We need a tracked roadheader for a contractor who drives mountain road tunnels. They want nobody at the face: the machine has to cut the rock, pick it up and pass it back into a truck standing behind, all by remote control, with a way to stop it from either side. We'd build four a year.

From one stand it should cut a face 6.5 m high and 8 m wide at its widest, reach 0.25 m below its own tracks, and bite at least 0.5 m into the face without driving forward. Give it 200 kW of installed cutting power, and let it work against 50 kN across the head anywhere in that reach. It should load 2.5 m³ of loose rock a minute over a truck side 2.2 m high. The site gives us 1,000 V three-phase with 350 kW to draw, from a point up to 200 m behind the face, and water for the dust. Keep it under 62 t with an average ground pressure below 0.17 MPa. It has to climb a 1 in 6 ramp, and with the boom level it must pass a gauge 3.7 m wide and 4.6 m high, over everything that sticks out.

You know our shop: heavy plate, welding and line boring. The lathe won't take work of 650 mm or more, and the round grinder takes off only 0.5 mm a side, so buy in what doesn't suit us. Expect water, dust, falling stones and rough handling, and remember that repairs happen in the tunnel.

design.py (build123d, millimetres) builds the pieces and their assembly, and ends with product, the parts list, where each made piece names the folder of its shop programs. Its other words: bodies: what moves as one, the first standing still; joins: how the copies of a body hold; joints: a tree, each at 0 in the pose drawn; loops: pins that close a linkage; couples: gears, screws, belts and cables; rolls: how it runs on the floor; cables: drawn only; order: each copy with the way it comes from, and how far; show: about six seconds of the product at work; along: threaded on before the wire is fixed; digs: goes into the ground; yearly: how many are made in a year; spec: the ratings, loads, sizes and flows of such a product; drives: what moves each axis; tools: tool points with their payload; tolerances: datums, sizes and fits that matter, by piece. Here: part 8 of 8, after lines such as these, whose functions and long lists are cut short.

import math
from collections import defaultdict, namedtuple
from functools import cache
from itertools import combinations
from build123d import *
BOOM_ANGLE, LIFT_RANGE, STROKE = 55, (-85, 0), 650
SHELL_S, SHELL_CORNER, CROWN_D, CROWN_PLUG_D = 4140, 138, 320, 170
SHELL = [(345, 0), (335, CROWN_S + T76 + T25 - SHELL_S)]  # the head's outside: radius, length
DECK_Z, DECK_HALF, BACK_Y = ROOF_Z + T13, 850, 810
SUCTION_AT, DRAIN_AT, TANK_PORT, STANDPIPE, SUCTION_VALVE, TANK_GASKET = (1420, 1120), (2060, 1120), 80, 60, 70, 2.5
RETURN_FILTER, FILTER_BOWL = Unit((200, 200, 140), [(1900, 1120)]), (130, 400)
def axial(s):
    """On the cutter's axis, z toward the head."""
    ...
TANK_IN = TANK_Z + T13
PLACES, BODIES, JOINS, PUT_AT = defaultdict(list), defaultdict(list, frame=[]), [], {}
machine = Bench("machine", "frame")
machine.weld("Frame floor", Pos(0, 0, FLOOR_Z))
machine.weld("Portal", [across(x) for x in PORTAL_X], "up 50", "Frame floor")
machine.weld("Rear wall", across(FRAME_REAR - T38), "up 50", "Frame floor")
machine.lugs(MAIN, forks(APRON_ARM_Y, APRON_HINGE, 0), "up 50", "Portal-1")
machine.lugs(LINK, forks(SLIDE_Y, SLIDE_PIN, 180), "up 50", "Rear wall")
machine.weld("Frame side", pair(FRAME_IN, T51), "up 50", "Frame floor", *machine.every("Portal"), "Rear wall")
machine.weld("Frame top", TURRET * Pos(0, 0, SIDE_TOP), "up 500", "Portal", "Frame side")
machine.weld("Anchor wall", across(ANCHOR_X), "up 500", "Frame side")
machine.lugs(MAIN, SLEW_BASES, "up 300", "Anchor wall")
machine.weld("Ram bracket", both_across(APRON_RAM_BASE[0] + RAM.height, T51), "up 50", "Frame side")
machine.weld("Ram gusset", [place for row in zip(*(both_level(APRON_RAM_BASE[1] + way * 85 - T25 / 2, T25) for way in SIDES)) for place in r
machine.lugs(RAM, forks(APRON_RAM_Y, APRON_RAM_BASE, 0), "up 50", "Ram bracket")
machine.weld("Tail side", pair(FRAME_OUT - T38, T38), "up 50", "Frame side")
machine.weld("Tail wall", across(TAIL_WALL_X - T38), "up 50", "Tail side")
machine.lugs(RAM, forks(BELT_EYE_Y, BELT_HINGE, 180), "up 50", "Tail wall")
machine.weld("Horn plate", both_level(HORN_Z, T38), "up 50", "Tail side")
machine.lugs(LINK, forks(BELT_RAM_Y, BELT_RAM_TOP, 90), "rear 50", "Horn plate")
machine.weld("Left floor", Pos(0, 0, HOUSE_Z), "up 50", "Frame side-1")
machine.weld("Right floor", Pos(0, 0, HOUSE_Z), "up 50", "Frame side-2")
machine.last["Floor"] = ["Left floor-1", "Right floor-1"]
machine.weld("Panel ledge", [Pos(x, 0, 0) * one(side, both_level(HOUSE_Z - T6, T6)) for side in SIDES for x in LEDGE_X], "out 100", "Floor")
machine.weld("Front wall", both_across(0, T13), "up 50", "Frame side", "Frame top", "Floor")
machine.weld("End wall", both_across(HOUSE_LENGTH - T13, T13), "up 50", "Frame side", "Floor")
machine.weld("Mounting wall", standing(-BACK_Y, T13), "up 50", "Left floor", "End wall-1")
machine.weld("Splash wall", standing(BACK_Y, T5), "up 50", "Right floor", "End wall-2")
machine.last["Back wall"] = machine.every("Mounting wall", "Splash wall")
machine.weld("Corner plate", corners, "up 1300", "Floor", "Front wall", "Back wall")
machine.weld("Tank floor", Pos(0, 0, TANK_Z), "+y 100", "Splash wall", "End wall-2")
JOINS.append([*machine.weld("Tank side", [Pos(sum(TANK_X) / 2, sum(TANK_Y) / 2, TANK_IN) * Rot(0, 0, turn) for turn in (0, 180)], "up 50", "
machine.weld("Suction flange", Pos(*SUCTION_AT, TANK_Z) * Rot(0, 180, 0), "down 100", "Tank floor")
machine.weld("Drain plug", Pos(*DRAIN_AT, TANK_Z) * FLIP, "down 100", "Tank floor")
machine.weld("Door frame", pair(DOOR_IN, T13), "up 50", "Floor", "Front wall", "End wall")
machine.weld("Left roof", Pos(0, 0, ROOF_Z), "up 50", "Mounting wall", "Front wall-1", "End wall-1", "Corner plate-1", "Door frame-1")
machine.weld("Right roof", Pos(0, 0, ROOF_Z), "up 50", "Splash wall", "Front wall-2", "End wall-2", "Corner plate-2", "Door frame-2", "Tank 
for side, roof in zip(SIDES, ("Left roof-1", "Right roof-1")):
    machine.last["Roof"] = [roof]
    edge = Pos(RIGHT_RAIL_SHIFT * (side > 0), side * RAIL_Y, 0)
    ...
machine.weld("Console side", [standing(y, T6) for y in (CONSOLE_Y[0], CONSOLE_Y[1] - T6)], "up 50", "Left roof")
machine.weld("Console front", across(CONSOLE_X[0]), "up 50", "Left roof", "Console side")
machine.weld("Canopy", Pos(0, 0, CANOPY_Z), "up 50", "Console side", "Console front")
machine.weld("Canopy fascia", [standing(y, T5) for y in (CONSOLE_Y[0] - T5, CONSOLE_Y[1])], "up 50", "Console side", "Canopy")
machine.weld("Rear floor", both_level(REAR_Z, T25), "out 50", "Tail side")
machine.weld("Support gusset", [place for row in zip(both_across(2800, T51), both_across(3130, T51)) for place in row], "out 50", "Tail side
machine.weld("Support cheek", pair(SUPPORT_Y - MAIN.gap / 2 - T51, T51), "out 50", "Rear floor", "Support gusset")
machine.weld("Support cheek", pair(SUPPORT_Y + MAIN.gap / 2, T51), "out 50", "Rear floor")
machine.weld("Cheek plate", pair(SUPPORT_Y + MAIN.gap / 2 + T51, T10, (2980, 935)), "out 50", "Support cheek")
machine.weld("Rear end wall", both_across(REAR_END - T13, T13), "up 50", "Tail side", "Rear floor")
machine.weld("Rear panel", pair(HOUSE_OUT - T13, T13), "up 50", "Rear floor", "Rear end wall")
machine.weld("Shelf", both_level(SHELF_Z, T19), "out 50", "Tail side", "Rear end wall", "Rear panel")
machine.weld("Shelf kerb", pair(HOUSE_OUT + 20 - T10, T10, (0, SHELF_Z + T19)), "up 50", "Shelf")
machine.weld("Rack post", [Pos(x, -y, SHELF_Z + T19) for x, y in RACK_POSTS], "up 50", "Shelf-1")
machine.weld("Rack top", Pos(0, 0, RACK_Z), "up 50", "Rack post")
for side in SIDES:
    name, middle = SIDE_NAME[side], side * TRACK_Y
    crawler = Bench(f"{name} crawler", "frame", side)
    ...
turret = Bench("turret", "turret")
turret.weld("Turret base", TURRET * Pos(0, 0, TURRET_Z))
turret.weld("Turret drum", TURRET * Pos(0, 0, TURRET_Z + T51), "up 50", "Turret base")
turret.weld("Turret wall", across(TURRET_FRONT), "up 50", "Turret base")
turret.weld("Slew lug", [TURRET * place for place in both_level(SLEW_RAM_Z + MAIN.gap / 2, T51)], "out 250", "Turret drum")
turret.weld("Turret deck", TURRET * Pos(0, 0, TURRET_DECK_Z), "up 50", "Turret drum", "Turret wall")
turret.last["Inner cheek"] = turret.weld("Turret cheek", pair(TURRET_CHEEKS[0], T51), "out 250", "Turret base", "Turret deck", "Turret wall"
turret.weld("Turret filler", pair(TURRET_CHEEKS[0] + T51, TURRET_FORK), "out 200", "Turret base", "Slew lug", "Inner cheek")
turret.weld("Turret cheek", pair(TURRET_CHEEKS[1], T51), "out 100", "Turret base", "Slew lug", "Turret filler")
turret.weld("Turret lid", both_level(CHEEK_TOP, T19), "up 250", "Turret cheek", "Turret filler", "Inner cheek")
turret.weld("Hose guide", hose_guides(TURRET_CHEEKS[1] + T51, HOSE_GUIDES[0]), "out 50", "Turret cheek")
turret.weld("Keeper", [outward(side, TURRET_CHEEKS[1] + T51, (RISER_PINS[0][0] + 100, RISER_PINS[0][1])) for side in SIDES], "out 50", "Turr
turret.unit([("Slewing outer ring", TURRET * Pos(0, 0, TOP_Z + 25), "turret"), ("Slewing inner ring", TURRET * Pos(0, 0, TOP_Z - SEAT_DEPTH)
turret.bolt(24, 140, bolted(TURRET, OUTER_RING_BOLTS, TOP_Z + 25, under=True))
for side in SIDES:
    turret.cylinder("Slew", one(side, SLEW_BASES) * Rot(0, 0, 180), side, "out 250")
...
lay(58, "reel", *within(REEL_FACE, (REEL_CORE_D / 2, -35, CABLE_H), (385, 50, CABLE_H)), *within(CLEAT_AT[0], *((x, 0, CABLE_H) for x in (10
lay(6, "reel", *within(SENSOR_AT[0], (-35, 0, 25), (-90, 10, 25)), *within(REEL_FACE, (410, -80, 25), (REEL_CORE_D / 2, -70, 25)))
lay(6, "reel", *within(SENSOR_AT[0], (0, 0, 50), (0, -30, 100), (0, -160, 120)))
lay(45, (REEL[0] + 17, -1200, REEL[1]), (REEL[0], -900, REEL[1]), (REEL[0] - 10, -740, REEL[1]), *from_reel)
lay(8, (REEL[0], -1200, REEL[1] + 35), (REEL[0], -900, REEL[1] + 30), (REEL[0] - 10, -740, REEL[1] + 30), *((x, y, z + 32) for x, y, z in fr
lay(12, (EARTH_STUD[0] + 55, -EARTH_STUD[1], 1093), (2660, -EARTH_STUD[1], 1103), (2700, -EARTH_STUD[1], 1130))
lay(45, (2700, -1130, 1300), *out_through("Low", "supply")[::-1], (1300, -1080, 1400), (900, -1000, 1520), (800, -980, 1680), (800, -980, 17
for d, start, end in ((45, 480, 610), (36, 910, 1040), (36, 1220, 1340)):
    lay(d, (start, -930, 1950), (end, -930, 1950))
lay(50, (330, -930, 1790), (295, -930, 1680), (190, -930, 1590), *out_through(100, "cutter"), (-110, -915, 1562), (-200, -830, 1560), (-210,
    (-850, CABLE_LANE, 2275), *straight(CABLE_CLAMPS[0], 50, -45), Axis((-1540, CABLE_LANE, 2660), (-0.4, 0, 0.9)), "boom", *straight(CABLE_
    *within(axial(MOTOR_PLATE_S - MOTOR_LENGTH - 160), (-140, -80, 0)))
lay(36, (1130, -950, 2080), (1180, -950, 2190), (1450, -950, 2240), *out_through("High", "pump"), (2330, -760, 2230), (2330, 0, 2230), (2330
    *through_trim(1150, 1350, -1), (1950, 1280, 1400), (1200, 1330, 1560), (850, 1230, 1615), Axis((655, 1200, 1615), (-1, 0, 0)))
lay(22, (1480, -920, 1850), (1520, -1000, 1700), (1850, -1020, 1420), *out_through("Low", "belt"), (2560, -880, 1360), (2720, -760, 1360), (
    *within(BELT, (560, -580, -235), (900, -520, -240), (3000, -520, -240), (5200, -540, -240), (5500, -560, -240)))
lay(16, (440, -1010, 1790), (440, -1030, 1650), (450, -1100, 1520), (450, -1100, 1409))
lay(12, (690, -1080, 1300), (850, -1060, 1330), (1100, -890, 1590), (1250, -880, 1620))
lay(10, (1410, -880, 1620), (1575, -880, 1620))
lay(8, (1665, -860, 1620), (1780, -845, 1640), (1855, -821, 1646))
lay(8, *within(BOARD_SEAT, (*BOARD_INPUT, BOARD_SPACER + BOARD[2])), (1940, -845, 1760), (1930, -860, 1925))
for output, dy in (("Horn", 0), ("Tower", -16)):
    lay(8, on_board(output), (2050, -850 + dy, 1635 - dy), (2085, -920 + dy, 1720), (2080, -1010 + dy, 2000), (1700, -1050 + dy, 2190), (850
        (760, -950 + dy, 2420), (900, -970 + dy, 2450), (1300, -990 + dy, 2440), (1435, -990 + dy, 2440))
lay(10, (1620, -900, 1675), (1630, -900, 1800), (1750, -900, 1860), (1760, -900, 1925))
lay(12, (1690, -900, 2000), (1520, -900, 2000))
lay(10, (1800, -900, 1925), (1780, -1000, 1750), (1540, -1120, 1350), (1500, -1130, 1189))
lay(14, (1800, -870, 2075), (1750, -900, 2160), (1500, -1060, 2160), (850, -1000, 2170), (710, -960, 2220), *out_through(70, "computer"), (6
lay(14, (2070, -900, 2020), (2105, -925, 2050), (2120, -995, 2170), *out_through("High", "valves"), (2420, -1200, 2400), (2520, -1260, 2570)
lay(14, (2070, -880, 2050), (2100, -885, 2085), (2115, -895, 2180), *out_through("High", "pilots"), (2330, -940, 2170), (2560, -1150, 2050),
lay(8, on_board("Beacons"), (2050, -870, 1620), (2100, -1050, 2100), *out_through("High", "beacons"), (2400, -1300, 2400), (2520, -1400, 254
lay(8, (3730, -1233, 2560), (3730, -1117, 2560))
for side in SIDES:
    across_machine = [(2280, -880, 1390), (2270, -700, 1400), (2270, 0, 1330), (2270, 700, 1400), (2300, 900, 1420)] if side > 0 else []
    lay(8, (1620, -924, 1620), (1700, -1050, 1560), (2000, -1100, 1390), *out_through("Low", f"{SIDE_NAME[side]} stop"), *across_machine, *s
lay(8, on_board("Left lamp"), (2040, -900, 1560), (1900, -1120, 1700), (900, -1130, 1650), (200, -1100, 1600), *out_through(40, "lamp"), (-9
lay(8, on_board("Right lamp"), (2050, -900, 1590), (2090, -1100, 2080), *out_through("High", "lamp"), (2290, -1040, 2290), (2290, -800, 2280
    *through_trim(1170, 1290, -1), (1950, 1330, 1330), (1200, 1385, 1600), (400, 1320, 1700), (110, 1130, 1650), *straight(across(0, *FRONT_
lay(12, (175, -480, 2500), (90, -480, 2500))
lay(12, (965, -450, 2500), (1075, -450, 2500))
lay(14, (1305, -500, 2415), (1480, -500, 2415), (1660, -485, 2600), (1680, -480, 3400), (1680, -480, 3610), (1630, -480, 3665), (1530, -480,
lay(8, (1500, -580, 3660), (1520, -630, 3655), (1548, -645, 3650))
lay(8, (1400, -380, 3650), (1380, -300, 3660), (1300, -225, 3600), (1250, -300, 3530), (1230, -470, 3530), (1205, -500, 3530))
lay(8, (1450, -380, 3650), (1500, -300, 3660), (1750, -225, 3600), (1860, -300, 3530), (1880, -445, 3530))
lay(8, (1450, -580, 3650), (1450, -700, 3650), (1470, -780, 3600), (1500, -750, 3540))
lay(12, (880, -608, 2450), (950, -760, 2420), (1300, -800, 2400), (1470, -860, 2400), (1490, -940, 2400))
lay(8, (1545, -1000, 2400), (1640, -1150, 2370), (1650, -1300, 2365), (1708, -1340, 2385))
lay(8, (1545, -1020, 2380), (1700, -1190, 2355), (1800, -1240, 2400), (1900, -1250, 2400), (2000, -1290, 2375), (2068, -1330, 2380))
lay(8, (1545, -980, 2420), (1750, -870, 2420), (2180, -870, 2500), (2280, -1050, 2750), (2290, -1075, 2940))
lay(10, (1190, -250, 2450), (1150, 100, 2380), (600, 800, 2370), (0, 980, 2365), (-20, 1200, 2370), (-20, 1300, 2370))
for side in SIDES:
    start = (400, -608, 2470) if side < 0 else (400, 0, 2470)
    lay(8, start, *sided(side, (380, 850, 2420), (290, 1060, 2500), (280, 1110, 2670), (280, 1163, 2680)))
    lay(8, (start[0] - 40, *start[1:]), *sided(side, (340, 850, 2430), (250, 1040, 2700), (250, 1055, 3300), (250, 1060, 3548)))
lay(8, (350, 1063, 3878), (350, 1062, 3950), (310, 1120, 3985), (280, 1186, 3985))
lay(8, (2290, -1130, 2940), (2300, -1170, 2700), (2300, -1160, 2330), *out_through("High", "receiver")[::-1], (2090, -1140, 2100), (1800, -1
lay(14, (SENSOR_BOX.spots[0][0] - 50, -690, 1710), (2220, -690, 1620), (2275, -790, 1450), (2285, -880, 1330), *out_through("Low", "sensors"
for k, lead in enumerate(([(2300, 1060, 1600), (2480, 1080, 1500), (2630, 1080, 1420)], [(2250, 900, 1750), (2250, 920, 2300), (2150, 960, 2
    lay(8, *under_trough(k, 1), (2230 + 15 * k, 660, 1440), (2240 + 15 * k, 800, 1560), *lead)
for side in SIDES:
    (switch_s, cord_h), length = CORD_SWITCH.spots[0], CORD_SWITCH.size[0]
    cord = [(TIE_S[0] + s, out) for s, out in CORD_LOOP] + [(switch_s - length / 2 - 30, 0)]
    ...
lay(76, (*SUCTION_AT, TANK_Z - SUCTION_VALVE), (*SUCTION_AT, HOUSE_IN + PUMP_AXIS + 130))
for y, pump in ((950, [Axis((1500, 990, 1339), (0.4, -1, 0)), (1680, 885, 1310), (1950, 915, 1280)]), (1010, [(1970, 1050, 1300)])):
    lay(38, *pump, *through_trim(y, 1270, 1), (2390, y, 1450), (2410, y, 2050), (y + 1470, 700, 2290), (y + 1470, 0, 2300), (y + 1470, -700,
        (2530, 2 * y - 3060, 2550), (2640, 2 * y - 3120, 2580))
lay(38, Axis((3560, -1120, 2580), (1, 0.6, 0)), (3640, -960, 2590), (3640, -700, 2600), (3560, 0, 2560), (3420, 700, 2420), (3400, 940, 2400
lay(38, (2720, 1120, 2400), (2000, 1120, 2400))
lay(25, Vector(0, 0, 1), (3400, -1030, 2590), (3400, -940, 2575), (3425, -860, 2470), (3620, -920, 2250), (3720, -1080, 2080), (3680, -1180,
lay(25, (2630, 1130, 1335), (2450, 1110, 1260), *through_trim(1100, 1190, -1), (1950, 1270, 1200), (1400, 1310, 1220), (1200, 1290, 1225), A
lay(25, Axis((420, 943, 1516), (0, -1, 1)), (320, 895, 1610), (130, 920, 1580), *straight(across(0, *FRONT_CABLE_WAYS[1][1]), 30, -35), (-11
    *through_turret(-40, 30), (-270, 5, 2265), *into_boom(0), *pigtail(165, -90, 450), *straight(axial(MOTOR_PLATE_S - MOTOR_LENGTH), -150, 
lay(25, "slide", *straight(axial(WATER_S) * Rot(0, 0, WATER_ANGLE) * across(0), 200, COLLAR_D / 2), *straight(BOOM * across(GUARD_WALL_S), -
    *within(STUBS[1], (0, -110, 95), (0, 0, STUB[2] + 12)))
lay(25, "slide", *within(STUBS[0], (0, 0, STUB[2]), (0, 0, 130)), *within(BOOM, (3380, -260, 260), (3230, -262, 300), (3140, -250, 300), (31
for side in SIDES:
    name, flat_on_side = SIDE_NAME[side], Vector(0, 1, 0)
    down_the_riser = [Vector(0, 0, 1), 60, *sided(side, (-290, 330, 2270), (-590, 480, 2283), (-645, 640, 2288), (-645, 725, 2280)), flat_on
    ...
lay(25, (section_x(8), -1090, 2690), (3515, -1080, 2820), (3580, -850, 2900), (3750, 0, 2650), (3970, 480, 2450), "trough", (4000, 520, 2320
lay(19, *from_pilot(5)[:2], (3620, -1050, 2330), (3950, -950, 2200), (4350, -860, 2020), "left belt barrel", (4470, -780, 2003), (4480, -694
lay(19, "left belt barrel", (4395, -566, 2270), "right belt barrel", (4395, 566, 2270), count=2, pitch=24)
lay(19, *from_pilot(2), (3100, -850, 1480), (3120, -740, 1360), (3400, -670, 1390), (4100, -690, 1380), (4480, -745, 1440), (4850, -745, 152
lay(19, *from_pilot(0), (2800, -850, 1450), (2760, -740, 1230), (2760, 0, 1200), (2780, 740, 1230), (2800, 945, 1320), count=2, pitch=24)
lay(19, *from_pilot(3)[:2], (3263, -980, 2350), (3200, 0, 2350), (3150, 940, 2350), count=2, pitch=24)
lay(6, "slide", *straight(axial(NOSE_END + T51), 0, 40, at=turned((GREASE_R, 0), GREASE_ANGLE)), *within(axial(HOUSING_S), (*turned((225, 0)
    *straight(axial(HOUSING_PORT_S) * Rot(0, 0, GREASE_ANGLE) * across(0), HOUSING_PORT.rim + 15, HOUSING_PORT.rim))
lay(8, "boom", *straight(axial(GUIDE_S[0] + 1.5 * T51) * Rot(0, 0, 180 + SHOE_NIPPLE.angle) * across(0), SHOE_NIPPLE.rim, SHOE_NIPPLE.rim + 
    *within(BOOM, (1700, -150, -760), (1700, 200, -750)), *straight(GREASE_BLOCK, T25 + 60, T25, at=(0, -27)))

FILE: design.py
product = {
    "name": "Crawler roadheader",
    "yearly": 4,
    "pieces": {name: piece_entry(name) for name in PLACES},
    "bodies": dict(BODIES),
    "joins": JOINS,
    "tolerances": {"Second carrier": {"features": PIN_SEATS}, "together": [list(pieces) for pack in DOWELLED_PACKS for pieces in combinations(pack, 2)]},
    "joints": JOINTS,
    "loops": LOOPS,
    "couples": COUPLES,
    "drives": DRIVES,
    "rolls": {"along": [-1, 0, 0], "wheels": [["left track", "Sprocket-1"], ["right track", "Sprocket-2"]]},
    "tools": [{"on": "Crown plug-1", "at": list(axial(SHELL_S + SHELL[1][1]).position), "payload_kg": 0}],
    "digs": [f"{piece}-{k}" for piece in ("Pick", "Pick holder", "Head shell", "Head crown", "Crown cap", "Crown plug", "Vane", "Wear bar", "Head rim", "Apron belly", "Apron lip", "Apron deck", "Support foot", "Support arm", "Support ear")
             for k in range(1, len(PLACES[piece]) + 1)],
    "cables": CABLES,
    "order": machine.steps,
    "show": [
        {"move": {"roll": 400, "reel": -28, "lift": -25}, "seconds": 1.2},
        {"move": {"left support": 17, "right support": 17, "apron": -3, "belt lift": 10, "slew": -20, "head": 120}, "seconds": 1},
        {"move": {"telescope": STROKE, "head": 360, "left gather": -180, "right gather": 180, "chain": 360, "belt": 360}, "seconds": 1, "steady": True},
        {"move": {"slew": 25, "lift": -45, "head": 760, "left gather": -480, "right gather": 480, "chain": 1000, "belt": 1100}, "seconds": 1.6, "steady": True},
        {"move": {"slew": -10, "lift": -80, "head": 1160, "left gather": -720, "right gather": 720, "chain": 1640, "belt": 1840}, "seconds": 1.6, "steady": True},
    ],
    "spec": {
        "grams": 55_000_000,
        "volts": 1000,
        "watts": 350_000,
        "loads": [{"on": "Head shell-1", "newtons": 50_000, "way": [0, 1, 0]}],  # the side force of the cut
        "flows": [{"of": "oil", "bar": 0.3, "in": [*RETURN_FILTER.spots[0], DECK_Z - FILTER_BOWL[1] - 40], "out": [*SUCTION_AT, TANK_IN], "bore": 70}],  # through the tank
    },
}
